Hand-over after my visit to a catalogue seller of bench automation. Its customers are colleges, test labs and small assembly shops.

They want a small four-axis SCARA robot arm that stands on a bench and picks, turns and places parts. They expect to sell 1,200 a year.

**Work**
- Reach 400 mm, vertical stroke 150 mm, payload 3 kg with gripper; gripper inertia up to 0.05 kg m² about the tool shaft.
- Each axis by itself: shoulder and elbow 600°/s, lift 1,000 mm/s, tool rotation 1,020°/s, from rest within 0.3 s. Fast swings are made with the shaft raised.
- Swing at least ±100° at the shoulder and ±125° at the elbow; a full tool turn either way.
- Return to a taught point within ±0.02 mm in plan.
- The tool end must come down to bench level and clear 130 mm when raised.

**Fit**
- Existing grippers take a 16 h7 shaft with an M8 thread in its end.
- Benches have four M8 holes, 120 mm across by 135 mm along. The foot must stay within 160 × 200 mm, cables and fittings apart.
- Everything, hoses included, under 750 mm high. One person lifts it: 18 kg at most.
- Their controller has four 200 V servo outputs, 500 W together, resolver inputs and 24 V. One cable to the robot.
- At base and arm, users need ten signal wires on a 15-pin D-sub and three 4 mm air lines.

**Safety and surroundings**
- Indoors, dry, behind a guard, two shifts a day. No grease may drip on the work.
- With power cut, the load must not fall. If the control fails, shoulder, elbow and lift must still be stopped within limits.

**Cost**
They aim to build the arm, without controller, for about €2,800.

## Design

**What the brief asks of the joints**

The shoulder's worst case is the arm straight with 3 kg at 400 mm. I estimate 4.7 kg for the outer arm with its drives, 1.5 kg for the quill group (the tool shaft and what turns with it) and 2.6 kg for the inner arm.

- Inertia at the shoulder: 3×0.40² + 1.5×0.39² + 4.7×0.30² + 0.1 ≈ 1.23 kg m². Reaching 600°/s (10.5 rad/s) in 0.3 s takes about 43 N m.
- While the shoulder accelerates, the elbow must hold (0.21 + 1.1×0.225)×35 ≈ 16 N m. Bent square as the shoulder nears full speed, it must hold 0.21×35 + 1.1×0.225×10.5² ≈ 35 N m.
- The lift carries about 3.8 kg, or 37 N.
- The tool needs 0.05×17.8/0.3 = 3 N m.
- At full swing the payload pulls outward with 3×0.4×10.5² ≈ 132 N.

**1. Lift only the quill**

A column that raises the whole arm would carry about 11.8 kg, or 116 N, against 37 N. So the arms stay level and a quill slides through the end of the outer arm. The links are 225 and 175 mm.

**2. Strain wave reducers at shoulder and elbow**

At 400 mm, ±0.02 mm is 10 arc-seconds. A planetary gearbox with 3 arc-minutes of play would lose 0.35 mm. Strain wave reducers have practically no play, and their crossed-roller bearings also carry the arms, so no separate joint bearings are needed.

| Axis | Drive | Rated / peak | Motor speed at full axis speed |
|---|---|---|---|
| Shoulder | 200 W, 50:1 | 24 / 56 N m | 5,000 rpm |
| Elbow | 100 W, 50:1 | 12 / 34 N m | 5,000 rpm |
| Lift | 100 W, 12 mm screw lead | 150 / 450 N | 5,000 rpm |
| Tool | 100 W, 30:1 | 7 / 16 N m | 5,100 rpm |

A 100 W shoulder motor would peak at 0.32×3×50×0.75 = 36 N m, short of 43. The other three axes share one motor size, which helps the cost. The total is 500 W.

**3. An offset quill makes room for three motors**

In line with the elbow, the tool motor would have about 46 mm between the elbow and lift motors for its 40 mm frame, plugs and leads. I set the quill line 55 mm to one side. The tool motor then stands beside the elbow motor, where its weight costs least inertia, and the outer arm becomes an L, 253 × 142 mm. Both belts run at one height, the lift's inside the tool's loop.

**4. A screw beside the quill**

A Ø12 ball screw stands 36 mm behind the Ø16 quill. A holder joins its nut to the quill's top through two angular-contact bearings, so the quill can turn while it is lifted. Under the nose, a ball-spline nut guides the quill and turns it.

The lift belt's peak pull is 0.96 N m / 11.5 mm ≈ 83 N, against 120 N for a 6 mm 3GT belt. Holding the load takes 37×0.012/2π = 0.07 N m at the motor's spring-applied brake.

**5. A box base around the shoulder motor**

The motor hangs inside the base, which keeps the foot at 140 × 172 mm. A solid block for the body would weigh 11.8 kg before milling. An extruded aluminium U starts at 3.0 kg, and 1,200 lengths a year use about 200 m, enough to justify a die. Flat stainless plates close its ends. This is the main choice made for cost.

**6. Arms shaped by their joints**

The inner arm is 100 × 25 mm aluminium plate. A pocket underneath removes about 0.22 kg and leaves a 7 mm skin. A block screwed to each side stops the elbow. The outer plate is 13 mm thick and 8 mm at the nose, where the tool reducer hangs.

**7. Stops that work without the control**

- Shoulder: a post with 7 mm of urethane meets the base's side at ±132°. Peak torque presses it with 56/0.060 ≈ 930 N.
- Elbow: a urethane band on the tool housing meets a 40 mm block on the inner arm's side at about 134°; the steel under it sets the limit at 138°. The arm's bare side would set it at 154°, but from about 140° the raised quill's collar strikes the base's rear corners.
- Lift: rubber bumpers act 5 mm above and 8 mm below the working stroke.

**8. Services outside the joints**

Motor shafts fill the shoulder and elbow centres. A hollow route would need larger reducers, so leads and air tubes arch over in one conduit. They fill 95 of its 201 mm², 47%, and can slide. Glands hold them at both ends.

**9. Grease stays above the work**

O-rings close the reducer joints. A shaft seal inside the tool housing closes the gap around the hollow drive sleeve, directly above the gripper.

**Making it**

- *Extruded, sawn, milled:* base body, 6063.
- *Milled 6061:* top plate, both arms, elbow stops, drive block, quill holder, motor flanges. Bores that must line up are cut in one set-up or clocked in.
- *Turned:* sleeve, spline nut housing, stop post, collar, spacer, stays, shoulder disc, target ring, pulleys. The sleeve's seal land is hardened and ground.
- *Laser-cut sheet:* end plates, caps, retainer, tension plates, brackets, connector plate. The lift stop uses the front plate's 4.76 mm sheet.
- *Moulded ABS:* the cover, drafted 2° so that it draws off one core.
- *Cut from tube or sheet:* urethane band, rubber bumpers, protective film.
- *Bought:* motors, reducers, screw, spline, bearings, belts, seals, sensors, glands and fittings.

**Putting it together**

1. Build the shoulder reducer and motor onto the top plate; lower it onto the base.
2. Fit disc and stop post under the inner arm and the elbow's stops to its sides; bolt on the arm.
3. On the bench, fit both reducers and the elbow motor to the outer plate.
4. Fit bearings, sleeve, screw and pulleys to the drive block; add it to the plate.
5. Lay on the belts, add their motors, tension by the slotted plates; screw on the lift stop.
6. Grind the quill spacer to its holder; fit holder, quill, spline nut and collar.
7. Join the arms; set the sensors.
8. Fit the connector plate and harness. Pass the cover over the harness's free end, then feed that end into the base and close it.

For service the cover comes off the same way, so the harness must first be disconnected at the base and drawn out of it.

**Check against the brief**

The model doesn't yet have the changes called for below. The lift's brake and the stops of shoulder and lift hold up its release.

- Reach 400 mm, stroke 150 mm: met, 225 + 175 mm, and from 145 mm down to −5 mm.
- Payload 3 kg: the lift suffices, 37 N against 150 rated, but the elbow needs the gentler ramp below; joint bearings to be tested.
- Speeds: to be tested. The motors reach them, with no spare speed at the shoulder, but the screw's free upper end turns at 5,000 rpm and may whip.
- 0.3 s to speed: to be tested, with heating over two shifts. The shoulder has 56 N m for the 43 and its rotor's share; the elbow, bent square, has 34 for 35, so the shoulder's ramp must ease off near full speed, still to be worked out; the lift must take only 0.15 s, or it can't stop within its stroke.
- Gripper inertia: met, 3 N m against 7 rated.
- Swing: met at the joints, ±115° and ±130° for ±100° and ±125°; the conduit's sweep to be tested. Tool turn: met, ±360°.
- ±0.02 mm: to be tested.
- Tool height: met, 145 mm raised and 5 mm below bench level lowered. Over the bench, a runaway lift therefore strikes the bench before its lower bumper. That bumper must be adjustable in height through an opening in the cover, set for each gripper to stop it at bench level; its mounting and the opening have to be worked out, and how far the rubber gives has to be tested.
- Gripper seat, bench holes, user sockets and air lines: met, 16 h7 with M8, four M8 holes at 120 × 135 mm, ten wires between 15-pin sockets and three 4 mm tubes.
- Foot: met, about 140 × 178 mm over screw heads, within 160 × 200.
- Height: cover 570 mm; conduit crown about 637 mm, to be tested with the arm folded.
- Mass: about 15 kg, to be weighed.
- Controller supply and single cable: met, four 200 V motors with resolvers, 200 + 3×100 = 500 W, on one cable.
- Load held without power: missed. The brake acts through the belt, so a broken belt would release the load. The brake must move from the motor to the ball screw itself; its room and cost have to be worked out.
- Stops: missed at the shoulder and, over the bench, at the lift; at the elbow fitted, with full-speed overruns to be tested. At the top of the lift, 4 mm of rubber must take at least ½×3.8×1.0² = 1.9 J, plus the spin of screw and motor; whether it bottoms has to be worked out. At the shoulder the arm alone, without the rotor, carries ½×1.23×10.5² ≈ 68 J. Even over all 7 mm of urethane that averages 68/0.007 ≈ 9,700 N, with the motor's 930 N on top, so the base's sides need buffers with more travel where the post meets them, still to be worked out; a thicker sleeve on the post wouldn't pass the base's front corners.
- Grease: the reducers are sealed; drips, also from the greased quill and its spline nut, to be tested.
- Two shifts a day: life not shown; to be worked out for reducers, bearings and belts, and tested on the flexing leads.
- €2,800: not costed; suppliers' quotes are needed. The extruded base, sheet parts and shared motor serve it.

Weak spots that stay open:
- An elbow overrun strikes through the tool reducer's bearing, so run-out must be checked afterwards. The blow averages at least ½×0.21×10.5²/0.008 ≈ 1,450 N, to be compared with the bearing's rating before release.
- With the quill fully down, a full-speed swing would tilt that bearing with 132 N × 0.27 m ≈ 36 N m, and more if the payload's centre hangs below the tip. The controller must slow such moves; the buyer has to say whether theirs can.
- At the full ranges the raised quill's collar passes the base's rear corners by about 31 mm, and by 6 mm with the elbow hard against its stop. A gripper that reaches more than 43 mm from the shaft's axis, or hangs low enough to meet the rear fittings, plugs and hoses, must keep out of there, and an elbow overrun there can strike one that reaches more than 18 mm against the base. The controller must also bar the lift where a gripper would stand over the feet, the rear fittings or the cable. Ask the buyer for the grippers' sizes, and whether these limits suit them.

design.py (build123d, millimetres) builds the pieces and their assembly, and ends with product, the parts list, where each made piece names the folder of its shop programs. Part 1 of 3:

FILE: design.py
"""Four-axis SCARA robot: 400 mm reach, 150 mm lift, 3 kg payload."""
import math
from functools import cache
from types import SimpleNamespace as Sizes

from build123d import *


INNER_LINK, OUTER_LINK = 225, 175
SHOULDER_POSE, ELBOW_POSE = -87, -69.5  # from the origin, where the arm points straight forward (+y)
SHOULDER_RANGE, ELBOW_RANGE, ROLL_RANGE = 115, 130, 360
SHOULDER_STOP, ELBOW_STOP = 132, 138
LIFT_OVER, LIFT_DOWN = 5, 158  # the bumpers, either side of the 150 mm working stroke, whose end lies just below the foot
BLADE_Y = 55  # quill, ball screw and their motors stand on this line, left of the elbow
QUILL = (math.sqrt(OUTER_LINK**2 - BLADE_Y**2), BLADE_Y)
CRANK = math.degrees(math.asin(BLADE_Y / OUTER_LINK))

# ---- Fits and threads ----
FIT, TIGHT, RUN, LEAD_IN = 0.02, 0.03, 0.05, 0.5  # off a spigot; on a pressed shaft; a side in a bought bearing; chamfer
SNUG, LOOSE = 0.01, 0.15  # interference of a bearing ring; play of a ring that set screws hold
PITCH = {3: 0.5, 4: 0.7, 5: 0.8, 6: 1, 8: 1.25, 10: 1.5}
CLEAR = {3: 3.4, 4: 4.5, 5: 5.5, 6: 6.6, 8: 9, 10: 11}
SINK_D, HEAD_BORE, HEAD_DEPTH = 6.8, 6, 3.3  # M3 countersink and counterbore
DOWEL, DOWEL_LENGTH, DOWEL_DEPTH = 4, 12, 7
DOWEL_SLOT = Sizes(wide=DOWEL + FIT, travel=2)  # a dowel in its hole, or a spigot, locates; the second dowel clocks in a slot that points at it
GLAND = Sizes(d=39.5, high=32, thread=25, pitch=1.5, long=11, bore=20.2, nut=30, nut_high=5, insert=8)  # M25 x 1.5
FITTING = Sizes(thread=10, pitch=1, long=11, hex=13, hex_high=4, barrel=7, stem=7, nut_high=3, tube=4)  # M10 x 1, for 4 mm tube
# D-sub shell A, mounted from behind: a wall of 1.9 and the jack screws hold a plug's flange 6.4 from the socket's (MIL-DTL-24308)
DSUB = Sizes(long=39.2, wide=12.5, screws=33.3, cut_long=27.4, cut_wide=10.6, shell=6.1, wall=1.9, jack=4.5, pocket=(40.5, 13.8, 2.5))
SENSOR = Sizes(d=5, pitch=0.5, long=30, gap=0.8)  # M5 x 0.5; the gap is set by its thread
CONDUIT, CONDUIT_BORE, TERMINAL_THICK, TERMINAL_TAIL, TOOTHED_THICK = 20, 16, 0.8, 11, 0.5
FACE_SEAL = Sizes(cord=1, wide=1.4, deep=0.8)  # the reducers' O-rings; each groove looks up as its joint is closed
KEYS = {8: Sizes(wide=3, long=14, shaft=1.8, hub=1.4), 14: Sizes(wide=5, long=20, shaft=3, hub=2.3)}  # DIN 6885 A by shaft: depth in shaft and hub
KEY_START, HUB_SCREW, HUB_TURNS = 2, 4, (0, 90)  # a key's distance from its shoulder; each hub's two set screws, the first on the key
WASHER = (4.3, 9, 0.8)  # ISO 7089 M4
LOCK_WASHER = Sizes(bore=4.3, d=7, thick=0.5)  # ribbed and conical, drawn flat under each M4 head whose grip is short


def ring_of(d, count, start=0.0, centre=(0, 0)):
    turns = [math.radians(start + 360 * k / count) for k in range(count)]
    return [(centre[0] + d / 2 * math.cos(t), centre[1] + d / 2 * math.sin(t)) for t in turns]


def polar(r, angle, centre=(0, 0)):
    return ring_of(2 * r, 1, angle, centre)[0]


def pairs(x, ys):
    return [(side * x, y) for y in ys for side in (1, -1)]


def astride(xs, half):
    return [(x, BLADE_Y + side * half) for x in xs for side in (1, -1)]


# ---- Harness ----
# Each lead's diameter by its kind, and its place in the glands' inserts. The leads are unjacketed bundles of fine-stranded ETFE cores:
# with the tubes they take 95 mm2, 47% of the conduit's bore, and slide in it
LEAD_D = {"power": 2.8, "feedback": 2.8, "brake": 1.8, "sensor": 1.8, "earth": 1.8, "wires": 3.6, "tube": FITTING.tube}
HARNESS = {
    **dict(zip(("lift feedback", "lift power", "blue tube", "roll power", "red tube", "elbow feedback", "black tube", "elbow power", "user wires"), ring_of(CONDUIT_BORE - FITTING.tube - 4 * RUN, 9))),
    **dict(zip(("roll feedback", "lift brake", "elbow sensor", "arm earth", "roll sensor"), ring_of(4.8, 5))),
}

# ---- Bought drives ----
# Catalogue sizes; the motors are ordered with keyed shafts, the reducers with tapped rings and hubs that reach the shafts' shoulders
MOTOR_200 = Sizes(frame=60, corner=30, flange=6.5, pilot=50, pilot_high=3, screw=5, holes=ring_of(70, 4, 45), stator=74, brake=0, cap=22, shaft=14, reach=30, collar=18, shoulder=3.5, magnet=30, seal=38, way=28)
MOTOR_100 = Sizes(frame=40, corner=19, flange=6, pilot=30, pilot_high=2.5, screw=4, holes=ring_of(46, 2, 45), stator=58, brake=0, cap=22, shaft=8, reach=25, collar=11, shoulder=3, magnet=18, seal=23, way=20)
MOTOR_BRAKED = Sizes(**{**vars(MOTOR_100), "brake": 32})
TURNED_HOLES = [(y, -x) for x, y in MOTOR_100.holes]  # the elbow and roll motors are turned a quarter
SOCKET = Sizes(out=9, deep=7, lane=6.2, plug=8)
NOSES = {"Power": (8, 8), "Resolver": (9, 6), "Brake": (10, 4)}  # three shells: none enters another's socket
PULLEY_CLIP = Sizes(groove=7.6, wide=0.9, thick=0.8, d=11)  # DIN 471, 8 x 0.8
GEAR_1 = Sizes(d=90, long=33.5, spline=70, spline_high=7, skirt=7, wave=49, race=37, brim=2.5, inner=ring_of(62, 16, 11.25), outer=ring_of(84, 12), tap=10, hub=24, seal=53, brim_seal=74, way=51, way_seal=48, ratio=50)
GEAR_2 = Sizes(d=80, long=32.5, spline=60, spline_high=6.5, skirt=7, wave=40.8, race=32, brim=2.5, inner=ring_of(54, 16, 11.25), outer=ring_of(74, 12), tap=10, hub=18, seal=46, brim_seal=64, way=41.5, way_seal=39, ratio=50)
# The roll has the elbow's size 17 gear in a slimmer bearing: at 30:1 it is rated 8.8 N m, with peaks of 16
GEAR_4 = Sizes(d=70, long=21.5, spline=56, spline_high=6.5, skirt=2.5, wave=GEAR_2.wave, race=28, brim=2, inner=ring_of(50, 8, 22.5), outer=ring_of(65, 8, 22.5), tap=8, hub=0, seal=43.5, brim_seal=52, way=GEAR_2.way, ratio=30)
GREASE_HOLE = Sizes(d=2.5, deep=2, angle=195, z=20)  # in the elbow reducer's outer ring
SPLINE_RECESS, BRIM_RECESS, ROLL_RECESS, SPIGOT_HIGH, HUB_SCREW_Z = 6, 6.5, 1.5, 4.5, -0.7
SEAL_GROOVE, SEAL_DEPTH = 2.8, 1.5  # for the motors' 2 mm O-rings
SPIGOT_SEAL = Sizes(cord=1.5, wide=2, deep=1.15, z=-2.3)  # between each motor flange and its plate

# ---- Base ----
BASE_WIDE, BASE_FRONT, BASE_REAR, BASE_WALL, BASE_Z = 100, 45, -120, 14, 204
FOOT_WIDE, FOOT_HIGH, FLARE, FLARE_Z, FLOOR_BEVEL = 140, 12, 2, 77, 1.5
FOOT_HOLES = pairs(60, (30, -105))  # four M8, 120 x 135
TOP_THICK = 15
BODY_Z = BASE_Z - TOP_THICK
WALL_X = 42.5
TOP_SCREWS, TOP_DOWELS = pairs(WALL_X, (35, -37.5, -110)), pairs(WALL_X, (-75,))
TOP_BORE, TOP_BORE_DEPTH, TOP_TAP = 9.5, 5.5, 12
PANEL_SCREWS, PANEL_FOOT, PANEL_TAP = pairs(WALL_X, (174, 30)), 3, 9
FRONT_THICK, REAR_THICK = 4.76, 1.9
BASE_GLAND, BASE_DSUB = (0, -100), (26, 104)
BASE_EARTH, EARTH_TURNS = (-15, -105), (65, 115)
CABLE_GLAND, BASE_FITTINGS = (0, 44), [(-28, 96 - 18 * k) for k in range(3)]
FOOT_EARTH, FOOT_EARTH_TAP = (65.5, 6), 7
FLANGE_1 = Sizes(wide=68, long=88, r=6, thick=10, screws=pairs(20, (37.5, -37.5)), tap=11.5)
SHELF = Sizes(t=1.52, r=1.5, wide=68, web=-34, high=66, foot=24, reach=60, screws=pairs(20, (-20,)))  # lies below the motor's plugs
# One connector for each kind of circuit, no two of a size: place, body (across, along), ways, rating
CONNECTORS = {
    "Arm power": Sizes(at=(23, -79), body=(14, 18), ways=12, rating="250 V 7 A"),
    "Arm resolver": Sizes(at=(-24, -79), body=(10, 20), ways=21, rating="50 V 1 A"),
    "Arm signal": Sizes(at=(-2, -79), body=(8, 14), ways=8, rating="50 V 3 A"),
    "Shoulder sensor": Sizes(at=(23, -50), body=(6, 10), ways=3, rating="50 V 1 A"),
}
CONNECTOR_HIGH, CONNECTOR_PLAY = 26, 0.2
DISC = Sizes(d=125, step=110, bore=91, z=216, rim=5, high=6.5, target=59)
DISC_PAD = Sizes(x=24, screws=[polar(50, turn) for turn in (-48, 0, 48)], dowels=[polar(50.5, turn) for turn in (-24, 24)], tap=8)  # the disc's seat under the arm
BASE_SENSOR = (0, -DISC.target)

# ---- Inner arm ----
ARM_Z, ARM_THICK, ARM_WIDE, ARM_RIM = 225, 25, 100, 2
ARM_ENDS = (ARM_WIDE / 2 - GEAR_1.d / 2 - ARM_RIM, INNER_LINK - ARM_WIDE / 2 + GEAR_2.d / 2 + ARM_RIM)
ARM_TOP_Z = ARM_Z + ARM_THICK
ARM_POCKET = Sizes(x=146, long=60, wide=76, deep=18, r=10)
CAP = Sizes(t=3.04, recess=3.1, play=0.5, shoulder=GEAR_1.d + 1, elbow=GEAR_2.d + 1, screws=ring_of(52, 3), tap=6.5)
FILM_THICK, FILM_END, FILM_GAP = 0.5, 215, 1
# The shoulder's stop: 7 mm of urethane meets the base's side. The post's foot stands in a seat in the arm, drawn in by an M10 of grade 12.9
POST = Sizes(d=20, foot=32, z=186.5, seat=2.5, sleeve=34, sleeve_bore=19.5, sleeve_high=20, screw=10, tap=16.5)
POST.long = ARM_Z + POST.seat - POST.z
POST.x = round((BASE_WIDE + POST.sleeve) / 2 / math.sin(math.radians(SHOULDER_STOP)))

# ---- Outer arm ----
PLATE_Z, PLATE_THICK, NOSE_X, NOSE_STEP = 270, 13, 123, 5
DECK_Z = PLATE_Z + PLATE_THICK
HUMP_R, BLADE_R, CORNER_R, CREASE_R = 50, 37, 13, 5
NOTCH_WIDE = 8
TARGET_ANGLE, TARGET_R, TARGET_HEAD, GROOVE_WIDE = 240, 37, 3, 7  # a screw's head on the elbow reducer, in a groove under the plate
TARGET_Z = PLATE_Z + SPLINE_RECESS - GEAR_2.skirt
BASE_SENSOR_Z = DISC.z - TARGET_HEAD - SENSOR.gap  # the shoulder's target is a screw's head too, standing proud under the disc
GROOVE_DEEP = TARGET_Z + TARGET_HEAD + SENSOR.gap - PLATE_Z
MAGNET = Sizes(d=2, long=3, r=37.3, angle=135)  # the roll's origin; its sensor is a Hall switch, which the steel beside it doesn't trip
ELBOW_SENSOR, ROLL_SENSOR = polar(TARGET_R, TARGET_ANGLE + CRANK), polar(38.5, MAGNET.angle, QUILL)
FLANGE_2 = Sizes(d=84, wide=60, thick=8, screws=ring_of(74, 4, 45))

# Belt drives, 3GT, 6 wide: good for 120 N, and the lift's peak pulls 83
BELT_PITCH, PITCH_LINE, BELT_WIDE, BELT_BACK = 3, 0.38, 6, 1.2
LIFT_TEETH, ROLL_TEETH, LIFT_BELT, ROLL_BELT = 24, 36, 177, 459
TOOTH_WIDE, TOOTH_DEEP, TOOTH_R = 1.9, 1.25, 0.2
PULLEY = Sizes(boss=3, hub=6, flange=1, face=7.5, rim=2.4)
PULLEY_HIGH = PULLEY.boss + PULLEY.hub + PULLEY.flange + PULLEY.face
SCREW_GAP, SCREW_D, SCREW_LEAD, SCREW_TOP_Z, SCREW_FOOT_Z = 36, 12, 12, 548, 283.5
SCREW = (QUILL[0] - SCREW_GAP, BLADE_Y)
LIFT_SPAN, ROLL_SPAN = (LIFT_BELT - LIFT_TEETH * BELT_PITCH) / 2, (ROLL_BELT - ROLL_TEETH * BELT_PITCH) / 2
LIFT_MOTOR, ROLL_MOTOR = (SCREW[0] - LIFT_SPAN, BLADE_Y), (QUILL[0] - ROLL_SPAN, BLADE_Y)
SPACER_HIGH, TENSION_THICK, TENSION_SLOT, TENSION_EAR, TENSION_WAIST = 45, 6.35, 3, 8, 21
LIFT_SPACERS, ROLL_SPACERS = astride((53, 102), 24), astride((-35, 35), 24)
ARM_EARTH, ARM_EARTH_TAP = (17, -37.5), 7.8
TENSION_Z = DECK_Z + SPACER_HIGH

# Bearings (bore, outside, width), drive block and sleeve
SCREW_BEARING, SLEEVE_BEARING, QUILL_BEARING = (8, 22, 7), (20, 32, 7), (12, 24, 6)
SCREW_SEAT, SLEEVE_SEAT = SCREW_BEARING[1] - SNUG, SLEEVE_BEARING[1] + FIT  # one ring of each bearing is tight, the other slides on
SCREW_NUT = Sizes(thread=8, pitch=0.75, d=16, face=12, high=5.3)
QUILL_LOCKNUT = Sizes(thread=12, pitch=1, d=22, face=15.6, high=5.4)
BLOCK = Sizes(rear=108, half=22, r=30, waist=9, corner=4, high=21, spigot=3, head=7.5, head_deep=2, screws=astride((113, 147), 16.5), dowel=(113, BLADE_Y), sleeve_seats=(-1, 12.8), screw_land=19, sleeve_land=29, nut_room=(23, 5))
# The ball screw's pair lies back to back in one bore. It stands proud by the gap, so that the retainer clamps it against the shoulder
RETAINER = Sizes(t=3.04, d=26, ear=4.5, screws=ring_of(29, 2), tap=9.5, gap=0.3, recess=22, recess_deep=1.2)
BLOCK.screw_seats = [BLOCK.high + RETAINER.gap - count * SCREW_BEARING[2] for count in (2, 1)]
CLIP = Sizes(at=(122, 70.5), reach=4.5, wide=6, t=0.8, tap=6.5)  # keeps the roll sensor's lead out of the way of the cover's brackets
SCREW_RELIEF, SCREW_RELIEF_DEEP = 18, 2.5
PULLEY_Z = DECK_Z + BLOCK.high
RETAINER_Z = PULLEY_Z + RETAINER.gap  # the screw's pulley stands on the inner ring at this height too
BELT_Z = PULLEY_Z + PULLEY_HIGH - (PULLEY.face + BELT_WIDE) / 2
SLEEVE = Sizes(z=259, bore=17, seat=20, land=9, collar=22.5, groove=19, groove_wide=1.3, clip=1.2, flat=9.6, flat_wide=4)  # circlip groove DIN 471
SHAFT_SEAL = Sizes(bore=SLEEVE.seat, d=32, high=5, z=259.5)  # DIN 3760, on the sleeve's hardened land
LIFT_STOP = Sizes(t=4.76, rear=-19, bore=18, posts=[polar(25, turn) for turn in (-90, 0, 90)], post_high=20, tap=9.5)  # a bridge over the sleeve's pulley
LIFT_STOP_Z = PULLEY_Z + LIFT_STOP.post_high

# Roll output and quill
GEAR_4_Z = PLATE_Z + NOSE_STEP + ROLL_RECESS  # it hangs from its circular spline
HOUSING = Sizes(z=242, collar=78, neck_high=9.5, boss=39, tap=8.5)  # the collar ends 1.5 above the inner arm
HOUSING.high = GEAR_4_Z - GEAR_4.long - HOUSING.z
HOUSING_NECK = 53.4
ELBOW_BUFFER = Sizes(d=70, bore=52)  # urethane: meets the block on the inner arm's side at 134 degrees, and has 8 mm to give before the stop
# The elbow's stops: a block on each side of the inner arm, high enough to pass over the base's gland
ELBOW_BLOCK = Sizes(x=99, z=18.5, wide=30, high=12, screws=pairs(9, (0,)), head=7.5, grip=15, tap=11)
ELBOW_BLOCK.long = round(OUTER_LINK * math.sin(math.radians(ELBOW_STOP)) - (ARM_WIDE + HOUSING_NECK) / 2)
ELBOW_SIDES = [Pos(ELBOW_BLOCK.x, side * ARM_WIDE / 2, ELBOW_BLOCK.z) * Rot(-90 * side, 0, 0) for side in (1, -1)]
RING = Sizes(d=79, z=HOUSING.z + HOUSING.high, high=8, screws=(0, 90), spot=1)
SPLINE_NUT = Sizes(d=31, long=50, z=BASE_Z + 1, flange=51, flange_high=7, screws=ring_of(40, 4), head=4.4)
QUILL_D, QUILL_BORE, TIP_Z, TIP_TAP, TIP_RING, TIP_HOLE = 16, 7, 145, 15, 36, 41  # tool seat 16 h7 with M8 in its end
TRACKS, TRACK_R = (0, 120, 240), 1.4
COLLAR = Sizes(d=24, high=6, screws=(60, 180))  # a circlip under it takes the blow. It passes the base's corners, and the nut ends above them
BUMPER = Sizes(d=37, bore=25, high=4, collar_bore=16.5)
QUILL_CLIP = Sizes(groove=15.2, wide=1.1, thick=1, d=19.5)  # DIN 471, 16 x 1
COLLAR_Z = SPLINE_NUT.z - LIFT_OVER - BUMPER.high - COLLAR.high
HOLDER = Sizes(r=18.5, rear=14, corner=4, high=30, step=13.5, step_x=16, seats=(1, 24), land=21.5)
PRELOAD = 0.02  # each quill's spacer is ground so much shorter, within 0.005, than the measured land of its own holder
QUILL_SPACER = Sizes(bore=12.1, d=15.5, chamfer=0.3, end=2, guide=HOLDER.land - 1, long=HOLDER.seats[1] - HOLDER.seats[0] - QUILL_BEARING[2] - PRELOAD)
HOLDER_Z = LIFT_STOP_Z + LIFT_STOP.t + BUMPER.high + LIFT_DOWN
BALL_NUT = Sizes(d=24, long=34, flange=42, flats=26, flange_high=8, screws=ring_of(33, 2, 60) + ring_of(33, 2, 120), tap=10)

# Cover and connector plate
COVER_WALL, DRAFT, EDGE_R = 2.5, 2, 4.5
HUMP_Z, TOWER_Z, TOWER_X, TOWER_LEAN, TOWER_DROP, TOWER_R = 451, 570, 102, 6, 7, 9
NOSE_LEAN = [(DECK_Z, 0), (380, 0), (477, 2.5), (574, 11)]  # height, and how far the nose falls back beyond its draft
WINDOW = [(30.5, 37), (-30.5, 37), (-30.5, -18), (-13, -34), (13, -34), (30.5, -18)]
COVER_SCREWS = pairs(34, (0,))
ARM_GLAND, ARM_DSUB, ARM_FITTINGS = (10, 12), (0, -25), [(-20.5, -6 + 17 * k) for k in range(3)]
PANEL = Sizes(t=3.04, r=39, side=42, corner=4)
PANEL_Z = HUMP_Z - COVER_WALL - PANEL.t
STAYS, STAY_D, STAY_TAP = pairs(32.5, (-11, 19)), 7.938, 10
STAY_LONG = PANEL_Z - DECK_Z - FLANGE_2.thick
BRACKET = Sizes(t=1.52, r=1.5, wide=12, foot=12, high=18, hole=7.2, head=4)
CLINCH = Sizes(d=6.3, high=1.5, hole=4.2, long=1.4)
BRACKETS = [(117, BLADE_Y - BLADE_R + COVER_WALL, 90), (117, BLADE_Y + BLADE_R - COVER_WALL, 270), (14, BLADE_Y + BLADE_R - COVER_WALL, 270), (COVER_WALL - HUMP_R, BLADE_Y, 0)]
BRACKET_SCREWS = [polar(BRACKET.hole, turn, (x, y)) for x, y, turn in BRACKETS]

# ---- Features ----
STAND, HANG = (Align.CENTER, Align.CENTER, Align.MIN), (Align.CENTER, Align.CENTER, Align.MAX)
ORIGIN, CUT, FLIP = [(0, 0)], Mode.SUBTRACT, Rot(180, 0, 0)


def level(z):
    return Plane.XY.offset(z)


def over(points, z):
    """Places on a face that looks up."""
    return Locations(*[(x, y, z) for x, y in points])


def under(points, z):
    """Places on a face that looks down."""
    return Locations(*[Pos(x, y, z) * FLIP for x, y in points])


def radial(r, angle, z):
    """A place on a round face, its z pointing outward."""
    return Rot(0, 0, angle) * Pos(r, 0, z) * Rot(0, 90, 0)


def hole(d, depth):
    Cylinder(d / 2, depth, align=HANG, mode=CUT)


def seat(d, depth):
    """A bore with its lead-in."""
    hole(d, depth)
    Cone(d / 2, d / 2 + LEAD_IN, LEAD_IN, align=HANG, mode=CUT)


def slot_outline():
    with BuildSketch() as sketch:
        SlotCenterToCenter(DOWEL_SLOT.travel, DOWEL_SLOT.wide)
    return sketch.sketch


def dowel_slot(place):
    """Along the x of a place on a face, with its lead-in."""
    extrude(place * slot_outline(), -DOWEL_DEPTH, mode=CUT)
    extrude(place * Pos(0, 0, -LEAD_IN) * slot_outline(), LEAD_IN, taper=-45, mode=CUT)


def tapped(d, depth):
    """A blind thread, its core drilled two pitches deeper."""
    hole(d, depth)
    hole(d - PITCH[d], depth + 2 * PITCH[d])


def head_hole(depth, head=HEAD_DEPTH):
    hole(CLEAR[3], depth)
    hole(HEAD_BORE, head)


def sunk_hole(depth):
    hole(CLEAR[3], depth)
    Cone(CLEAR[3] / 2, SINK_D / 2, (SINK_D - CLEAR[3]) / 2, align=HANG, mode=CUT)


def spigot(d, high):
    Cylinder((d - FIT) / 2, high - LEAD_IN, align=STAND)
    with Locations((0, 0, high - LEAD_IN)):
        Cone((d - FIT) / 2, (d - FIT) / 2 - LEAD_IN, LEAD_IN, align=STAND)


def half_section(points):
    """A turned piece's outline as (radius, z)."""
    with BuildSketch(Plane.XZ) as sketch:
        Polygon(*points, align=None)
    return sketch.sketch


def band(inner, outer, z0, z1):
    return half_section([(inner, z0), (outer, z0), (outer, z1), (inner, z1)])


def face_groove(bore, z):
    """For a reducer's O-ring, below the height z."""
    middle = (bore + FACE_SEAL.cord) / 2
    return band(middle - FACE_SEAL.wide / 2, middle + FACE_SEAL.wide / 2, z - FACE_SEAL.deep, z)


def keyway(shaft, z0, z1):
    """Through a hub, toward +x."""
    with Locations((0, 0, z0)):
        Box(shaft / 2 + KEYS[shaft].hub, KEYS[shaft].wide, z1 - z0, align=(Align.MIN, Align.CENTER, Align.MIN), mode=CUT)


def key_place(shaft, shoulder):
    """The floor of the key's seat in a shaft end that points down from its shoulder."""
    return radial(shaft / 2 - KEYS[shaft].shaft, 0, shoulder - KEY_START - KEYS[shaft].long / 2)


def key_outline(shaft, tight=0.0):
    with BuildSketch() as sketch:
        SlotOverall(KEYS[shaft].long, KEYS[shaft].wide - tight)
    return sketch.sketch


def hexagon(flats, z=0):
    with BuildSketch(level(z)) as sketch:
        RegularPolygon(flats / 2, 6, major_radius=False)
    return sketch.sketch


def turned(points):
    with BuildPart() as part:
        revolve(half_section(points), Axis.Z)
    return part.part


def plain_ring(bore, d, high):
    return turned([(bore / 2, 0), (d / 2, 0), (d / 2, high), (bore / 2, high)])


# ================================ Base ================================
def body_section():
    """The extruded U with its feet, as (x, z)."""
    half, inside = BASE_WIDE / 2, BASE_WIDE / 2 - BASE_WALL
    right = [(FOOT_WIDE / 2, 0), (FOOT_WIDE / 2, FOOT_HIGH), (half + FLARE, FOOT_HIGH), (half, FLARE_Z), (half, BODY_Z), (inside, BODY_Z), (inside, FOOT_HIGH + FLOOR_BEVEL), (inside - FLOOR_BEVEL, FOOT_HIGH)]
    return right + [(-x, z) for x, z in reversed(right)]


def make_base_body():
    with BuildPart() as part:
        with BuildSketch(Plane.XZ.offset(-BASE_FRONT)):
            Polygon(*body_section(), align=None)
        extrude(amount=BASE_FRONT - BASE_REAR)
        with over(FOOT_HOLES, FOOT_HIGH):
            hole(CLEAR[8], FOOT_HIGH)
        with over(SHELF.screws + [BASE_EARTH], FOOT_HIGH):
            hole(4, FOOT_HIGH)
        with over(TOP_SCREWS, BODY_Z):
            tapped(5, TOP_TAP)
        with over(TOP_DOWELS, BODY_Z):
            seat(DOWEL - FIT, DOWEL_DEPTH)
        with Locations(*[Pos(x, y, z) * Rot(turn, 0, 0) for x, z in PANEL_SCREWS for y, turn in ((BASE_FRONT, -90), (BASE_REAR, 90))]):
            tapped(4, PANEL_TAP)
        with Locations(Pos(FOOT_EARTH[0], BASE_REAR, FOOT_EARTH[1]) * Rot(90, 0, 0)):
            tapped(4, FOOT_EARTH_TAP)
    return part.part


def top_outline():
    with BuildSketch() as sketch:
        with Locations((0, (BASE_FRONT + BASE_REAR) / 2)):
            Rectangle(BASE_WIDE, BASE_FRONT - BASE_REAR)
    return sketch.sketch


def make_base_top():
    with BuildPart() as part:
        extrude(top_outline(), TOP_THICK)
        with over(ORIGIN, TOP_THICK):
            seat(GEAR_1.spline, SPLINE_RECESS)
        revolve(face_groove(GEAR_1.seal, TOP_THICK - SPLINE_RECESS), Axis.Z, mode=CUT)
        with under(ORIGIN, 0):
            seat(GEAR_1.way, TOP_THICK)
        with under(GEAR_1.inner, 0):
            head_hole(TOP_THICK)
        with under(FLANGE_1.screws, 0):
            tapped(5, FLANGE_1.tap)
        with under(TOP_DOWELS[:1], 0):
            seat(DOWEL, DOWEL_DEPTH)
        dowel_slot(Pos(*TOP_DOWELS[1]) * FLIP)
        with over(TOP_SCREWS, TOP_THICK):
            CounterBoreHole(CLEAR[5] / 2, TOP_BORE / 2, TOP_BORE_DEPTH)
        with over([BASE_GLAND], TOP_THICK):
            Hole(GLAND.thread / 2)
        with over([BASE_SENSOR], TOP_THICK):
            Hole(SENSOR.d / 2)
    return part.part


def panel_blank():
    with BuildSketch() as sketch:
        with Locations((0, (BASE_Z + PANEL_FOOT) / 2)):
            RectangleRounded(BASE_WIDE, BASE_Z - PANEL_FOOT, 1)
        with Locations(*PANEL_SCREWS):
            Circle(CLEAR[4] / 2, mode=CUT)
    return sketch.sketch


def dsub_screws(centre, turn):
    return ring_of(DSUB.screws, 2, turn, centre)


def dsub_cutout(centre, turn):
    with BuildSketch() as sketch:
        with Locations(centre):
            RectangleRounded(DSUB.cut_long, DSUB.cut_wide, 3, rotation=turn)
            SlotCenterToCenter(DSUB.screws, CLEAR[3], rotation=turn)
    return sketch.sketch


def make_front_plate():
    with BuildPart() as part:
        extrude(panel_blank(), FRONT_THICK)
    return part.part


def rear_blank():
    holes = dsub_cutout(BASE_DSUB, 90)
    blank = panel_blank()
    with BuildSketch() as sketch:
        add(blank)
        add(holes, mode=CUT)
        with Locations(CABLE_GLAND):
            Circle(GLAND.thread / 2 + 0.2, mode=CUT)
        with Locations(*BASE_FITTINGS):
            Circle(FITTING.thread / 2 + 0.2, mode=CUT)
    return sketch.sketch


def make_rear_plate():
    with BuildPart() as part:
        extrude(rear_blank(), REAR_THICK)
    return part.part


def make_connector_bracket():  # a Z of sheet: foot, web and shelf
    s = SHELF
    top, back = s.high + s.t, s.web - s.t
    with BuildPart() as part:
        with BuildSketch(Plane.YZ) as side:
            Polygon((back, 0), (s.web + s.foot, 0), (s.web + s.foot, s.t), (s.web, s.t), (s.web, top), (s.web - s.reach, top), (s.web - s.reach, s.high), (back, s.high), align=None)
            for corners, r in ((((s.web, s.t), (back, s.high)), s.r), (((back, 0), (s.web, top)), s.r + s.t)):
                fillet([v for v in side.vertices() if any(math.dist((v.X, v.Y), c) < 0.01 for c in corners)], r)
        extrude(amount=s.wide / 2, both=True)
        with over(s.screws, s.t):
            hole(CLEAR[4], s.t)
        for c in CONNECTORS.values():
            with over([c.at], top):
                Box(*[size + CONNECTOR_PLAY for size in c.body], s.t, align=HANG, mode=CUT)
    return part.part


def motor_seat(motor, holes, gear, thick):
    """On a flange that stands on z = 0: the motor's pilot on top, the spigot below, each with its seal."""
    with under(ORIGIN, 0):
        spigot(gear.way, SPIGOT_HIGH)
    with over(ORIGIN, thick):
        seat(motor.pilot, motor.pilot_high + 0.1)
        hole(motor.way, thick + SPIGOT_HIGH)
    with over(holes, thick):
        hole(motor.screw, thick)
    middle, floor = motor.seal / 2 + 1, thick - motor.pilot_high
    revolve(band(middle - SEAL_GROOVE / 2, middle + SEAL_GROOVE / 2, floor - SEAL_DEPTH, floor), Axis.Z, mode=CUT)
    s = SPIGOT_SEAL
    revolve(band(gear.way / 2 - s.deep, gear.way / 2, s.z - s.wide / 2, s.z + s.wide / 2), Axis.Z, mode=CUT)


def shoulder_flange_outline():
    with BuildSketch() as sketch:
        RectangleRounded(FLANGE_1.wide, FLANGE_1.long, FLANGE_1.r)
    return sketch.sketch


def make_shoulder_flange():
    with BuildPart() as part:
        extrude(shoulder_flange_outline(), FLANGE_1.thick)
        motor_seat(MOTOR_200, MOTOR_200.holes, GEAR_1, FLANGE_1.thick)
        with over(FLANGE_1.screws, FLANGE_1.thick):
            hole(CLEAR[5], FLANGE_1.thick)
    return part.part


# ================================ Inner arm ================================
def make_shoulder_disc():
    """Dowelled and screwed under the arm by its pad, clear of the reducer; it carries the origin target."""
    d, bore, c, top = DISC, DISC.bore / 2, LEAD_IN, ARM_Z - DISC.z
    with BuildPart() as part:
        revolve(half_section([(bore + c, 0), (d.d / 2 - c, 0), (d.d / 2, c), (d.d / 2, d.rim - c), (d.d / 2 - c, d.rim), (d.step / 2, d.rim), (d.step / 2, top), (bore, top), (bore, c)]), Axis.Z)
        with Locations((DISC_PAD.x, 0, d.high)):
            Box(d.d, d.d, top, align=(Align.MAX, Align.CENTER, Align.MIN), mode=CUT)
        with over([(-d.target, 0)], d.rim):
            hole(3, d.rim)
        with over(DISC_PAD.dowels[:1], top):
            seat(DOWEL, DOWEL_DEPTH)
        dowel_slot(Pos(*DISC_PAD.dowels[1], top) * Rot(0, 0, 90))
        with under(DISC_PAD.screws, 0):
            head_hole(top)
    return part.part


def inner_outline():
    with BuildSketch() as sketch:
        with Locations((sum(ARM_ENDS) / 2, 0)):
            SlotCenterToCenter(ARM_ENDS[1] - ARM_ENDS[0], ARM_WIDE)
    return sketch.sketch


def at_elbow(points):
    return [(INNER_LINK + x, y) for x, y in points]


def arm_pocket():
    with BuildSketch() as sketch:
        with Locations((ARM_POCKET.x, 0)):
            RectangleRounded(ARM_POCKET.long, ARM_POCKET.wide, ARM_POCKET.r)
    return sketch.sketch


def make_inner_arm():
    with BuildPart() as part:
        extrude(inner_outline(), ARM_THICK)
        extrude(arm_pocket(), ARM_POCKET.deep, mode=CUT)
        with under(ORIGIN, 0):
            seat(GEAR_1.d, BRIM_RECESS)
        with over(ORIGIN, ARM_THICK):
            hole(CAP.shoulder, CAP.recess)
        with over(GEAR_1.outer, ARM_THICK):
            head_hole(ARM_THICK, BRIM_RECESS)
        with over(CAP.screws, ARM_THICK - CAP.recess):
            tapped(3, CAP.tap)
        with over(at_elbow(ORIGIN), ARM_THICK):
            seat(GEAR_2.d, BRIM_RECESS)
        revolve(Pos(INNER_LINK, 0, 0) * face_groove(GEAR_2.brim_seal, ARM_THICK - BRIM_RECESS), Axis((INNER_LINK, 0, 0), (0, 0, 1)), mode=CUT)
        with under(at_elbow(ORIGIN), 0):
            hole(CAP.elbow, CAP.recess)
        with under(at_elbow(GEAR_2.outer), 0):
            head_hole(ARM_THICK, BRIM_RECESS)
        with under(at_elbow(CAP.screws), CAP.recess):
            tapped(3, CAP.tap)
        with under([(POST.x, 0)], 0):
            seat(POST.foot, POST.seat)
            tapped(POST.screw, POST.seat + POST.tap)
        with under(DISC_PAD.screws, 0):
            tapped(3, DISC_PAD.tap)
        with under(DISC_PAD.dowels, 0):
            seat(DOWEL - FIT, DOWEL_DEPTH)
        with Locations(*[place * Pos(*p) for place in ELBOW_SIDES for p in ELBOW_BLOCK.screws]):
            tapped(4, ELBOW_BLOCK.tap)
    return part.part


def cap_blank(recess):
    with BuildSketch() as sketch:
        Circle((recess - CAP.play) / 2)
    return sketch.sketch


def bolt_cap(recess):
    with BuildPart() as part:
        extrude(cap_blank(recess), CAP.t)
        with over(CAP.screws, CAP.t):
            sunk_hole(CAP.t)
    return part.part


def make_shoulder_cap():
    return bolt_cap(CAP.shoulder)


def make_elbow_cap():
    return bolt_cap(CAP.elbow)


def film_blank():
    outline = inner_outline()
    with BuildSketch() as sketch:
        add(outline)
        with Locations((INNER_LINK, 0)):
            Circle(GEAR_2.d / 2 + FILM_GAP, mode=CUT)
        with Locations((FILM_END, 0)):
            Rectangle(ARM_WIDE, 2 * ARM_WIDE, align=(Align.MIN, Align.CENTER), mode=CUT)
    return sketch.sketch


def make_arm_film():
    """Self-adhesive protective sheet over the arm's top and the bolt cap."""
    with BuildPart() as part:
        extrude(film_blank(), FILM_THICK)
    return part.part


def make_elbow_stop():  # stands on the inner arm's side; the elbow's buffer meets its end
    b = ELBOW_BLOCK
    with BuildPart() as part:
        Box(b.wide, b.high, b.long, align=STAND)
        chamfer(part.edges(), 1)
        with over(b.screws, b.long):
            hole(CLEAR[4], b.long)
            hole(b.head, b.long - b.grip)
    return part.part


def make_stop_post():
    p, c, bore, foot = POST, LEAD_IN, CLEAR[POST.screw] / 2, (POST.foot - FIT) / 2
    with BuildPart() as part:
        revolve(half_section([(bore, 0), (p.d / 2 - c, 0), (p.d / 2, c), (p.d / 2, p.sleeve_high), (foot, p.sleeve_high), (foot, p.long - c), (foot - c, p.long), (bore, p.long)]), Axis.Z)
    return part.part


# ================================ Outer arm ================================
def outer_outline(inset=0.0, wall=0.0, lean=0.0, z=0.0):
    """The L in plan: a round hump about the elbow and the blade out to the quill, drawn in by draft and wall."""
    hump, blade, nose = HUMP_R - inset - wall, BLADE_R - inset - wall, QUILL[0] - lean
    corner, crease, left, right = CORNER_R - inset - wall, CREASE_R + wall, BLADE_Y + blade, BLADE_Y - blade
    with BuildSketch(level(z)) as sketch:
        with BuildLine():
            CenterArc((0, 0), hump, 180, 180)
            Line((hump, 0), (hump, right - crease))
            RadiusArc((hump, right - crease), (hump + crease, right), crease)
            Line((hump + crease, right), (nose, right))
            CenterArc((nose, BLADE_Y), blade, -90, 180)
            Line((nose, left), (corner - hump, left))
            RadiusArc((corner - hump, left), (-hump, left - corner), -corner)
            Line((-hump, left - corner), (-hump, 0))
        make_face()
    return sketch.sketch


def plate_outline():
    outline = outer_outline()
    with BuildSketch() as sketch:
        add(outline)
        with Locations((-HUMP_R, BLADE_Y)):
            Circle(NOTCH_WIDE / 2, mode=CUT)  # the notch in the rear edge
    return sketch.sketch


def at_quill(points):
    return [(QUILL[0] + x, QUILL[1] + y) for x, y in points]


def make_outer_plate():
    t = PLATE_THICK
    with BuildPart() as part:
        extrude(plate_outline(), t)
        with Locations((NOSE_X, BLADE_Y, 0)):
            Box(4 * BLADE_R, 4 * BLADE_R, NOSE_STEP, align=(Align.MIN, Align.CENTER, Align.MIN), mode=CUT)
        revolve(band(TARGET_R - GROOVE_WIDE / 2, TARGET_R + GROOVE_WIDE / 2, 0, GROOVE_DEEP), Axis.Z, mode=CUT)
        with under(ORIGIN, 0):
            seat(GEAR_2.spline, SPLINE_RECESS)
        with under([QUILL], NOSE_STEP):
            seat(GEAR_4.spline, ROLL_RECESS)
        with over(ORIGIN, t):
            seat(GEAR_2.way, t)
        with over([QUILL], t):
            seat(GEAR_4.way, t)
        with over(GEAR_2.inner + at_quill(GEAR_4.inner), t):
            head_hole(t)
        with over(FLANGE_2.screws + BLOCK.screws + LIFT_SPACERS + ROLL_SPACERS, t):
            hole(4, t)
        with over([ELBOW_SENSOR, ROLL_SENSOR], t):
            hole(SENSOR.d, t)
        with under(BRACKET_SCREWS, 0):
            head_hole(t, BRACKET.head)
        with over([ARM_EARTH], t):
            tapped(4, ARM_EARTH_TAP)
        with over([BLOCK.dowel], t):
            seat(DOWEL - FIT, DOWEL_DEPTH)
        with over([SCREW], t):
            hole(SCREW_RELIEF, SCREW_RELIEF_DEEP)
    return part.part


def elbow_flange_outline():
    with BuildSketch() as sketch:
        Circle(FLANGE_2.d / 2)
        Rectangle(2 * FLANGE_2.d, FLANGE_2.wide, mode=Mode.INTERSECT)
    return sketch.sketch


def make_elbow_flange():
    with BuildPart() as part:
        extrude(elbow_flange_outline(), FLANGE_2.thick)
        motor_seat(MOTOR_100, TURNED_HOLES, GEAR_2, FLANGE_2.thick)
        with over(FLANGE_2.screws, FLANGE_2.thick):
            hole(CLEAR[4], FLANGE_2.thick)
        with under(STAYS, 0):
            sunk_hole(FLANGE_2.thick)
    return part.part


def from_quill(points):
    return [(x - QUILL[0], y - QUILL[1]) for x, y in points]


def nosed_outline(rear, r, corner):
    """Round about the origin, square at x = rear."""
    with BuildSketch() as sketch:
        Circle(r)
        Rectangle(-rear, 2 * r, align=(Align.MAX, Align.CENTER))
        fillet(sketch.vertices().group_by(Axis.X)[0], corner)
    return sketch.sketch


def block_outline():
    """Narrow between the cover's brackets, and round under the lift stop's posts."""
    b = BLOCK
    with BuildSketch() as sketch:
        Circle(b.r)
        Rectangle(QUILL[0] - b.rear, 2 * b.half, align=(Align.MAX, Align.CENTER))
        rear, waist = sketch.vertices().group_by(Axis.X)[:2]
        fillet(waist, b.waist)
        fillet(rear, b.corner)
    return sketch.sketch


RETAINER_SCREWS = [(x - SCREW_GAP, y) for x, y in RETAINER.screws]


def make_drive_block():  # the bearings of the ball screw and of the roll sleeve
    b, screw = BLOCK, from_quill([SCREW])
    with BuildPart() as part:
        extrude(block_outline(), b.high)
        with under(ORIGIN, 0):
            spigot(GEAR_4.way, b.spigot)
        with under(ORIGIN, -b.spigot):
            seat(SLEEVE_SEAT, b.spigot + b.sleeve_seats[0] + SLEEVE_BEARING[2])
        with over(ORIGIN, b.high):
            seat(SLEEVE_SEAT, b.high - b.sleeve_seats[1])
            hole(b.sleeve_land, b.high)
        with over(screw, b.high):
            seat(SCREW_SEAT, b.high - b.screw_seats[0])
            hole(b.screw_land, b.high)
        with under(screw, 0):
            hole(*b.nut_room)
        with over(RETAINER_SCREWS, b.high):
            tapped(3, RETAINER.tap)
        with over(from_quill(b.screws), b.high):
            hole(CLEAR[4], b.high)
            hole(b.head, b.head_deep)
        with over(LIFT_STOP.posts, b.high):
            tapped(4, LIFT_STOP.tap)
        with over(from_quill([CLIP.at]), b.high):
            tapped(3, CLIP.tap)
        dowel_slot(Pos(*from_quill([b.dowel])[0]) * FLIP)
    return part.part


def retainer_blank():
    """An oval flange: a ring with two ears."""
    r = RETAINER
    reach = r.screws[0][0]
    turn = math.degrees(math.acos((r.d / 2 - r.ear) / reach))
    flank = [polar(r.ear, turn, (reach, 0)), polar(r.d / 2, turn)]
    upper = flank + [(-x, y) for x, y in reversed(flank)]
    with BuildSketch() as sketch:
        Polygon(*upper, *[(x, -y) for x, y in reversed(upper)], align=None)
        Circle(r.d / 2)
        with Locations(*r.screws):
            Circle(r.ear)
            Circle(CLEAR[3] / 2, mode=CUT)
        Circle(BLOCK.screw_land / 2, mode=CUT)
    return sketch.sketch


def make_bearing_retainer():  # bears on the outer rings of the ball screw's pair; its recess clears the pulley's hub
    with BuildPart() as part:
        extrude(retainer_blank(), RETAINER.t)
        with over(ORIGIN, RETAINER.t):
            hole(RETAINER.recess, RETAINER.recess_deep)
    return part.part


def lift_stop_blank():
    s = LIFT_STOP
    with BuildSketch() as sketch:
        Circle(BLOCK.r + 2)
        with Locations((s.rear, 0)):
            Rectangle(BLOCK.r, 3 * BLOCK.r, align=(Align.MAX, Align.CENTER), mode=CUT)
        fillet(sketch.vertices().group_by(Axis.X)[0], 3)
        Circle(s.bore / 2, mode=CUT)
        with Locations(*s.posts):
            Circle(CLEAR[4] / 2, mode=CUT)
    return sketch.sketch


def make_lift_stop_plate():  # the quill holder lands on it, clear of the running pulley
    with BuildPart() as part:
        extrude(lift_stop_blank(), LIFT_STOP.t)
    return part.part


def sleeve_heights():
    """Above the sleeve's foot: the bearing shoulder, the circlip groove, the set screws, the top."""
    shoulder, groove = DECK_Z + BLOCK.sleeve_seats[0], DECK_Z + BLOCK.sleeve_seats[1] + SLEEVE_BEARING[2]
    return [z - SLEEVE.z for z in (shoulder, groove, PULLEY_Z + PULLEY.boss + PULLEY.hub / 2, PULLEY_Z + PULLEY_HIGH)]


def make_roll_sleeve():  # the hollow input shaft of the roll reducer
    s, c = SLEEVE, 0.3
    shoulder, groove, flat, top = sleeve_heights()
    land, wave, journal, neck, stop = (s.seat - FIT) / 2, (s.seat + TIGHT) / 2, (SLEEVE_BEARING[0] + SNUG) / 2, (SLEEVE_BEARING[0] - FIT) / 2, GEAR_4_Z - 1 - s.z
    with BuildPart() as part:
        revolve(half_section([
            (s.bore / 2, 0), (land - LEAD_IN, 0), (land, 3 * LEAD_IN), (land, s.land - 1), (wave, s.land), (wave, stop), (s.collar / 2, stop), (s.collar / 2, shoulder),
            (journal, shoulder), (journal, groove), (neck, groove + s.groove_wide), (neck, top - c), (neck - c, top), (s.bore / 2, top)]), Axis.Z)
        revolve(band(s.groove / 2, s.collar / 2, groove, groove + s.groove_wide), Axis.Z, mode=CUT)
        with Locations(*[Rot(0, 0, turn) * Pos(s.flat, 0, flat) for turn in HUB_TURNS]):
            Box(2, s.bore, s.flat_wide, align=(Align.MIN, Align.CENTER, Align.CENTER), mode=CUT)
    return part.part


def tip_radius(teeth):
    return teeth * BELT_PITCH / math.pi / 2 - PITCH_LINE


def pulley_profile(teeth, bore, boss, hub):
    p, tip, c = PULLEY, tip_radius(teeth), 0.3
    neck, foot = p.boss + p.hub, p.boss + p.hub + p.flange
    return [(bore / 2 + c, 0), (boss / 2, 0), (boss / 2, p.boss), (hub / 2, p.boss), (hub / 2, neck), (tip + p.rim, neck), (tip + p.rim, foot), (tip, foot), (tip, PULLEY_HIGH), (bore / 2 + c, PULLEY_HIGH), (bore / 2, PULLEY_HIGH - c), (bore / 2, c)]


LIFT_PULLEY = (LIFT_TEETH, MOTOR_100.shaft, 13, 20)  # teeth, bore, boss, hub
ROLL_MOTOR_PULLEY = (ROLL_TEETH, MOTOR_100.shaft, 13, 20)
SLEEVE_PULLEY = (ROLL_TEETH, SLEEVE_BEARING[0], 24, 31)


def pulley(teeth, bore, boss, hub):  # one flange each, on opposite sides of the belt
    tip = tip_radius(teeth)
    with BuildSketch() as toothed:
        Circle(tip)
        with PolarLocations(tip - TOOTH_DEEP + TOOTH_WIDE, teeth):
            SlotOverall(2 * TOOTH_WIDE, TOOTH_WIDE, mode=CUT)
        fillet([v for v in toothed.vertices() if math.hypot(v.X, v.Y) > tip - 0.01], TOOTH_R)
    with BuildPart() as part:
        revolve(half_section(pulley_profile(teeth, bore, boss, hub)), Axis.Z)
        with BuildSketch(level(PULLEY_HIGH)):
            Circle(tip + PULLEY.rim)
            add(toothed.sketch, mode=CUT)
        extrude(amount=-PULLEY.face, mode=CUT)
        with Locations(*[radial(hub / 2, turn, PULLEY.boss + PULLEY.hub / 2) for turn in HUB_TURNS]):
            hole(3, hub / 2)
        if bore in KEYS:
            keyway(bore, 0, PULLEY_HIGH)
    return part.part


def make_lift_pulley():
    return pulley(*LIFT_PULLEY)


def make_roll_motor_pulley():
    return pulley(*ROLL_MOTOR_PULLEY)


def make_sleeve_pulley():
    return pulley(*SLEEVE_PULLEY)


def from_motor(points, motor):
    return [(x - motor[0], y - motor[1]) for x, y in points]


def tension_blank(motor, spacers):
    """Four slotted ears; the roll motor's is notched so that the cover's brackets pass."""
    ears = from_motor(spacers, motor)
    (x0, side), x1 = ears[0], ears[-1][0]
    with BuildSketch() as sketch:
        with Locations(((x0 + x1) / 2, 0)):
            RectangleRounded(x1 - x0 + 2 * TENSION_EAR, 2 * (side + TENSION_EAR - 1), 6)
        if motor == ROLL_MOTOR:
            with Locations((BRACKETS[2][0] - motor[0], TENSION_WAIST + 10)):
                RectangleRounded(BRACKET.wide + 6, 20, 2, mode=CUT)
            with Locations((BRACKETS[3][0] - motor[0], 0)):
                RectangleRounded(2 * (BRACKET.foot + TENSION_SLOT), BRACKET.wide + 4, 2, mode=CUT)
        Circle(MOTOR_100.pilot / 2 + 0.25, mode=CUT)
        with Locations(*ears):
            SlotCenterToCenter(TENSION_SLOT, CLEAR[4], mode=CUT)
    return sketch.sketch


def make_lift_tension_plate():
    with BuildPart() as part:
        extrude(tension_blank(LIFT_MOTOR, LIFT_SPACERS), TENSION_THICK)
        with over(MOTOR_100.holes, TENSION_THICK):
            Hole(4 / 2)
    return part.part


def make_roll_tension_plate():
    with BuildPart() as part:
        extrude(tension_blank(ROLL_MOTOR, ROLL_SPACERS), TENSION_THICK)
        with over(TURNED_HOLES, TENSION_THICK):
            Hole(4 / 2)
    return part.part


def make_spline_housing():
    """Its neck carries the elbow's buffer, its collar the target ring; its boss centres it in the flexspline and holds the shaft seal."""
    h, c, bore, cup, neck = HOUSING, LEAD_IN, SPLINE_NUT.d / 2, SHAFT_SEAL.d / 2, HOUSING_NECK / 2
    pilot, step, floor = GEAR_4.wave / 2 + RUN - FIT / 2, h.high + GEAR_4.brim, SHAFT_SEAL.z - h.z
    top = floor + SHAFT_SEAL.high
    with BuildPart() as part:
        revolve(half_section([
            (bore + c, 0), (neck - c, 0), (neck, c), (neck, h.neck_high), (h.collar / 2 - c, h.neck_high), (h.collar / 2, h.neck_high + c), (h.collar / 2, h.high), (pilot, h.high), (pilot, step),
            (h.boss / 2, step + 1), (h.boss / 2, top - c), (h.boss / 2 - c, top), (cup + c, top), (cup, top - c), (cup, floor), (bore, floor), (bore, c)]), Axis.Z)
        revolve(face_groove(GEAR_4.brim_seal, h.high), Axis.Z, mode=CUT)
        with under(GEAR_4.outer, h.neck_high):
            sunk_hole(h.high - h.neck_high)
        with under(SPLINE_NUT.screws, 0):
            tapped(4, h.tap)
    return part.part


def make_elbow_buffer():
    with BuildPart() as part:
        Cylinder(ELBOW_BUFFER.d / 2, HOUSING.neck_high, align=STAND)
        Hole(ELBOW_BUFFER.bore / 2)
    return part.part


def make_target_ring():
    """It sits on the housing's collar and carries the origin magnet; its set screws enter two spots in the reducer's output ring."""
    r, c, bore = RING, LEAD_IN, (GEAR_4.d + LOOSE) / 2
    with BuildPart() as part:
        revolve(half_section([(bore, 0), (r.d / 2 - c, 0), (r.d / 2, c), (r.d / 2, r.high - c), (r.d / 2 - c, r.high), (bore + c, r.high), (bore, r.high - c)]), Axis.Z)
        with over([polar(MAGNET.r, MAGNET.angle)], r.high):
            hole(MAGNET.d + 2 * RUN, MAGNET.long)
        with Locations(*[radial(r.d / 2, turn, r.high / 2) for turn in r.screws]):
            hole(3, r.d / 2 - bore + 1)
    return part.part


def holder_outline():
    return nosed_outline(-SCREW_GAP - HOLDER.rear, HOLDER.r, HOLDER.corner)


HOLDER_SCREWS = [(x - SCREW_GAP, y) for x, y in BALL_NUT.screws]


def make_quill_holder():  # joins the ball nut to the quill's bearings
    h, (_, d, wide) = HOLDER, QUILL_BEARING
    with BuildPart() as part:
        extrude(holder_outline(), h.high)
        with Locations((h.step_x - SCREW_GAP, 0, 0)):
            Box(SCREW_GAP, 3 * h.r, h.step, align=(Align.MAX, Align.CENTER, Align.MIN), mode=CUT)
        with under(ORIGIN, 0):
            seat(d - SNUG, h.seats[0] + wide)
        with over(ORIGIN, h.high):
            seat(d - SNUG, h.high - h.seats[1])
            hole(h.land, h.high)
        with under([(-SCREW_GAP, 0)], h.step):
            seat(BALL_NUT.d, h.high)
        with under(HOLDER_SCREWS, h.step):
            tapped(4, BALL_NUT.tap)
    return part.part


def make_quill_spacer():  # the locknut draws both inner rings onto it, which preloads the pair
    """Its wide middle keeps it centred between the bearings until the quill comes through."""
    s, c = QUILL_SPACER, QUILL_SPACER.chamfer
    with BuildPart() as part:
        revolve(half_section([(s.bore / 2 + c, 0), (s.d / 2, 0), (s.d / 2, s.long), (s.bore / 2 + c, s.long), (s.bore / 2, s.long - c), (s.bore / 2, c)]), Axis.Z)
        revolve(band(s.d / 2, s.guide / 2, s.end, s.long - s.end), Axis.Z)
    return part.part

def make_stop_collar():
    k, c = COLLAR, 0.3
    with BuildPart() as part:
        revolve(half_section([(QUILL_D / 2 + c, 0), (k.d / 2 - c, 0), (k.d / 2, c), (k.d / 2, k.high - c), (k.d / 2 - c, k.high), (QUILL_D / 2 + c, k.high), (QUILL_D / 2, k.high - c), (QUILL_D / 2, c)]), Axis.Z)
        with Locations(*[radial(k.d / 2, turn, k.high / 2) for turn in k.screws]):
            hole(3, k.d / 2)
    return part.part


def make_lift_bumper():
    with BuildPart() as part:
        Cylinder(BUMPER.d / 2, BUMPER.high, align=STAND)
        Hole(BUMPER.bore / 2)
    return part.part


def make_collar_bumper():
    with BuildPart() as part:
        Cylinder(COLLAR.d / 2, BUMPER.high, align=STAND)
        Hole(BUMPER.collar_bore / 2)
    return part.part


def make_stay():
    with BuildPart() as part:
        Cylinder(STAY_D / 2, STAY_LONG, align=STAND)
        with over(ORIGIN, STAY_LONG):
            tapped(3, STAY_TAP)
        with under(ORIGIN, 0):
            tapped(3, STAY_TAP)
    return part.part


def connector_blank():
    holes = dsub_cutout(ARM_DSUB, 0)
    with BuildSketch() as sketch:
        Circle(PANEL.r)
        Rectangle(2 * PANEL.r, PANEL.side, align=(Align.CENTER, Align.MIN))
        fillet(sketch.vertices().group_by(Axis.Y)[-1], PANEL.corner)
        add(holes, mode=CUT)
        with Locations(ARM_GLAND):
            Circle(GLAND.thread / 2 + 0.2, mode=CUT)
        with Locations(*ARM_FITTINGS):
            Circle(FITTING.thread / 2 + 0.2, mode=CUT)
    return sketch.sketch


def dsub_pocket():
    with BuildSketch() as sketch:
        with Locations(ARM_DSUB):
            RectangleRounded(*DSUB.pocket)
    return sketch.sketch


def make_connector_plate():
    with BuildPart() as part:
        extrude(connector_blank(), PANEL.t)
        extrude(dsub_pocket(), PANEL.t - DSUB.wall, mode=CUT)
        with over(STAYS, PANEL.t):
            sunk_hole(PANEL.t)
        with over(COVER_SCREWS, PANEL.t):
            Hole(3 / 2)
    return part.part


def skyline(wall):
    """What is cut from the cover's loft, seen from the side: all above the hump's top and the tower's."""
    hump, tower, rear = HUMP_Z - DECK_Z - wall, TOWER_Z - DECK_Z - wall, TOWER_X + wall
    nose, sky = QUILL[0] + BLADE_R, TOWER_Z - DECK_Z + 10
    with BuildSketch(Plane.XZ) as sketch:
        with BuildLine():
            Polyline((nose, tower - 2 * TOWER_DROP), (nose, sky), (-2 * HUMP_R, sky), (-2 * HUMP_R, hump), (rear, hump), (rear + TOWER_LEAN, tower))
            TangentArc((rear + TOWER_LEAN, tower), (nose, tower - 2 * TOWER_DROP), tangent=(1, 0))
        make_face()
        for corner, r in (((rear, hump), TOWER_R + wall), ((rear + TOWER_LEAN, tower), TOWER_R - wall)):
            fillet(sketch.vertices().sort_by_distance(corner)[0], r)
    return sketch.sketch


@cache
def cover_body(wall=0.0):
    """The cover as a solid; with its wall, the room inside."""
    slope = math.tan(math.radians(DRAFT))
    with BuildPart() as part:
        loft([outer_outline(slope * (z - DECK_Z), wall, lean, z - DECK_Z) for z, lean in NOSE_LEAN])
        extrude(skyline(wall), 2 * HUMP_R + BLADE_R, both=True, mode=CUT)
        sides = [f for f in part.faces() if f.bounding_box().min.Z < 1 < f.bounding_box().max.Z]
        roof = [f for f in part.faces() if f.bounding_box().min.Z > 1]
        fillet([e for f in sides for e in f.edges() if any(e in g.edges() for g in roof)], EDGE_R - wall)
    return part.part


def cover_openings():
    with BuildSketch(level(HUMP_Z - DECK_Z)) as sketch:
        Polygon(*WINDOW, align=None)
        fillet(sketch.vertices(), 3)
        with Locations(*COVER_SCREWS):
            Circle(1.8)
    return sketch.sketch


def make_cover():
    skin, room = cover_body(), cover_body(COVER_WALL)
    with BuildPart() as part:
        add(skin)
        add(room, mode=CUT)
        extrude(cover_openings(), -COVER_WALL, mode=CUT)
    return part.part


def make_cover_bracket():  # bonded inside the cover, screwed to the plate from below
    b, slope = BRACKET, math.tan(math.radians(DRAFT))
    top, across = Vector(b.high * slope, b.high), Vector(b.t, 0).rotate(Axis.Z, -DRAFT)
    heel = (b.t / math.cos(math.radians(DRAFT)) + b.t * slope, b.t)
    with BuildPart() as part:
        with BuildSketch(Plane.XZ) as side:
            Polygon((0, 0), (b.foot, 0), (b.foot, b.t), heel, top + across, top, align=None)
            fillet(side.vertices().sort_by_distance(heel)[0], b.r)
            fillet(side.vertices().sort_by_distance((0, 0))[0], b.r + b.t)
        extrude(amount=b.wide / 2, both=True)
        with over([(b.hole, 0)], b.t):
            hole(CLINCH.hole, b.t)
    return part.part


# ================================ Bought units ================================
def plug_nose(kind, tight=0.0):
    """Keyed by one cut corner."""
    x, y = [(size + tight) / 2 for size in NOSES[kind]]
    with BuildSketch() as sketch:
        Polygon((-x, -y), (x, -y), (x, y - 2), (x - 2, y), (-x, y), align=None)
    return sketch.sketch


def socket_place(motor, z, lane):
    return Pos(motor.frame / 2 + SOCKET.out, lane * SOCKET.lane, z) * Rot(0, 90, 0)


def motor_sockets(motor):
    places = {"Power": socket_place(motor, motor.stator - 10, -1), "Resolver": socket_place(motor, motor.stator + motor.brake + motor.cap / 2, 1)}
    return {**places, "Brake": socket_place(motor, motor.stator + motor.brake / 2, 1)} if motor.brake else places


def motor_case(motor, z0, z1, kind):
    """A length of the motor's eight-sided body, with its socket."""
    place = motor_sockets(motor)[kind]
    with BuildSketch(level(z0)) as section:
        Rectangle(motor.frame, motor.frame)
        Rectangle(2 * motor.corner, 2 * motor.corner, rotation=45, mode=Mode.INTERSECT)
    extrude(section.sketch, z1 - z0)
    with Locations(place):
        Box(12, 12, SOCKET.out + 8, align=HANG)
    extrude(place * plug_nose(kind), -SOCKET.deep, mode=CUT)


@cache
def make_motor_stator(size):
    motor = MOTORS[size]
    with BuildPart() as part:
        with BuildSketch():
            RectangleRounded(motor.frame, motor.frame, 3)
            with Locations(*motor.holes):
                Circle(CLEAR[motor.screw] / 2, mode=CUT)
        extrude(amount=motor.flange)
        with under(ORIGIN, 0):
            spigot(motor.pilot, motor.pilot_high)
        motor_case(motor, motor.flange, motor.stator, "Power")
        with over(ORIGIN, 0):
            Hole(motor.shaft / 2 + RUN)
        with over(ORIGIN, 10):
            hole(motor.collar + 2 * RUN, 10 + motor.pilot_high)
        revolve(band(0, motor.magnet / 2 + 0.5, 10 - RUN, motor.stator - 10 + RUN), Axis.Z, mode=CUT)
    return part.part


def make_motor_rotor(size):
    motor = MOTORS[size]
    r, end = (motor.shaft - FIT) / 2, motor.stator + motor.brake
    with BuildPart() as part:
        revolve(half_section([(0, -motor.reach), (r - LEAD_IN, -motor.reach), (r, LEAD_IN - motor.reach), (r, end + 14), (0, end + 14)]), Axis.Z)
        revolve(band(0, motor.collar / 2, -motor.shoulder, 10), Axis.Z)
        revolve(band(0, motor.magnet / 2, 10, motor.stator - 10), Axis.Z)
        revolve(band(0, 10, end + 4, end + 12), Axis.Z)  # resolver rotor
        if motor.brake:
            revolve(band(0, 14, motor.stator + 4, motor.stator + 7), Axis.Z)  # friction disc
        extrude(key_place(motor.shaft, -motor.shoulder) * key_outline(motor.shaft, FIT), motor.shaft, mode=CUT)
        if motor.shaft == MOTOR_100.shaft:
            foot = -motor.shoulder - PULLEY_HIGH
            revolve(band(PULLEY_CLIP.groove / 2, motor.shaft, foot - PULLEY_CLIP.wide, foot), Axis.Z, mode=CUT)
    return part.part


def make_motor_resolver(size):
    motor = MOTORS[size]
    z = motor.stator + motor.brake
    with BuildPart() as part:
        motor_case(motor, z, z + motor.cap, "Resolver")
        with under(ORIGIN, z):
            hole(21, motor.cap - 4)
    return part.part


def make_motor_brake():
    motor = MOTOR_BRAKED
    with BuildPart() as part:
        motor_case(motor, motor.stator, motor.stator + motor.brake, "Brake")
        with under(ORIGIN, motor.stator):
            hole(motor.shaft + 1, motor.brake)
        revolve(band(0, 14.5, motor.stator + 3.9, motor.stator + 7.1), Axis.Z, mode=CUT)
    return part.part


MOTORS = {"200 W": MOTOR_200, "100 W": MOTOR_100, "braked": MOTOR_BRAKED}


def make_plug(kind):
    with BuildPart() as part:
        Box(12, 12, SOCKET.plug, align=STAND)
        extrude(plug_nose(kind, TIGHT), -SOCKET.deep)
    return part.part


def make_key(shaft):
    with BuildPart() as part:
        extrude(key_outline(shaft), KEYS[shaft].wide)
    return part.part
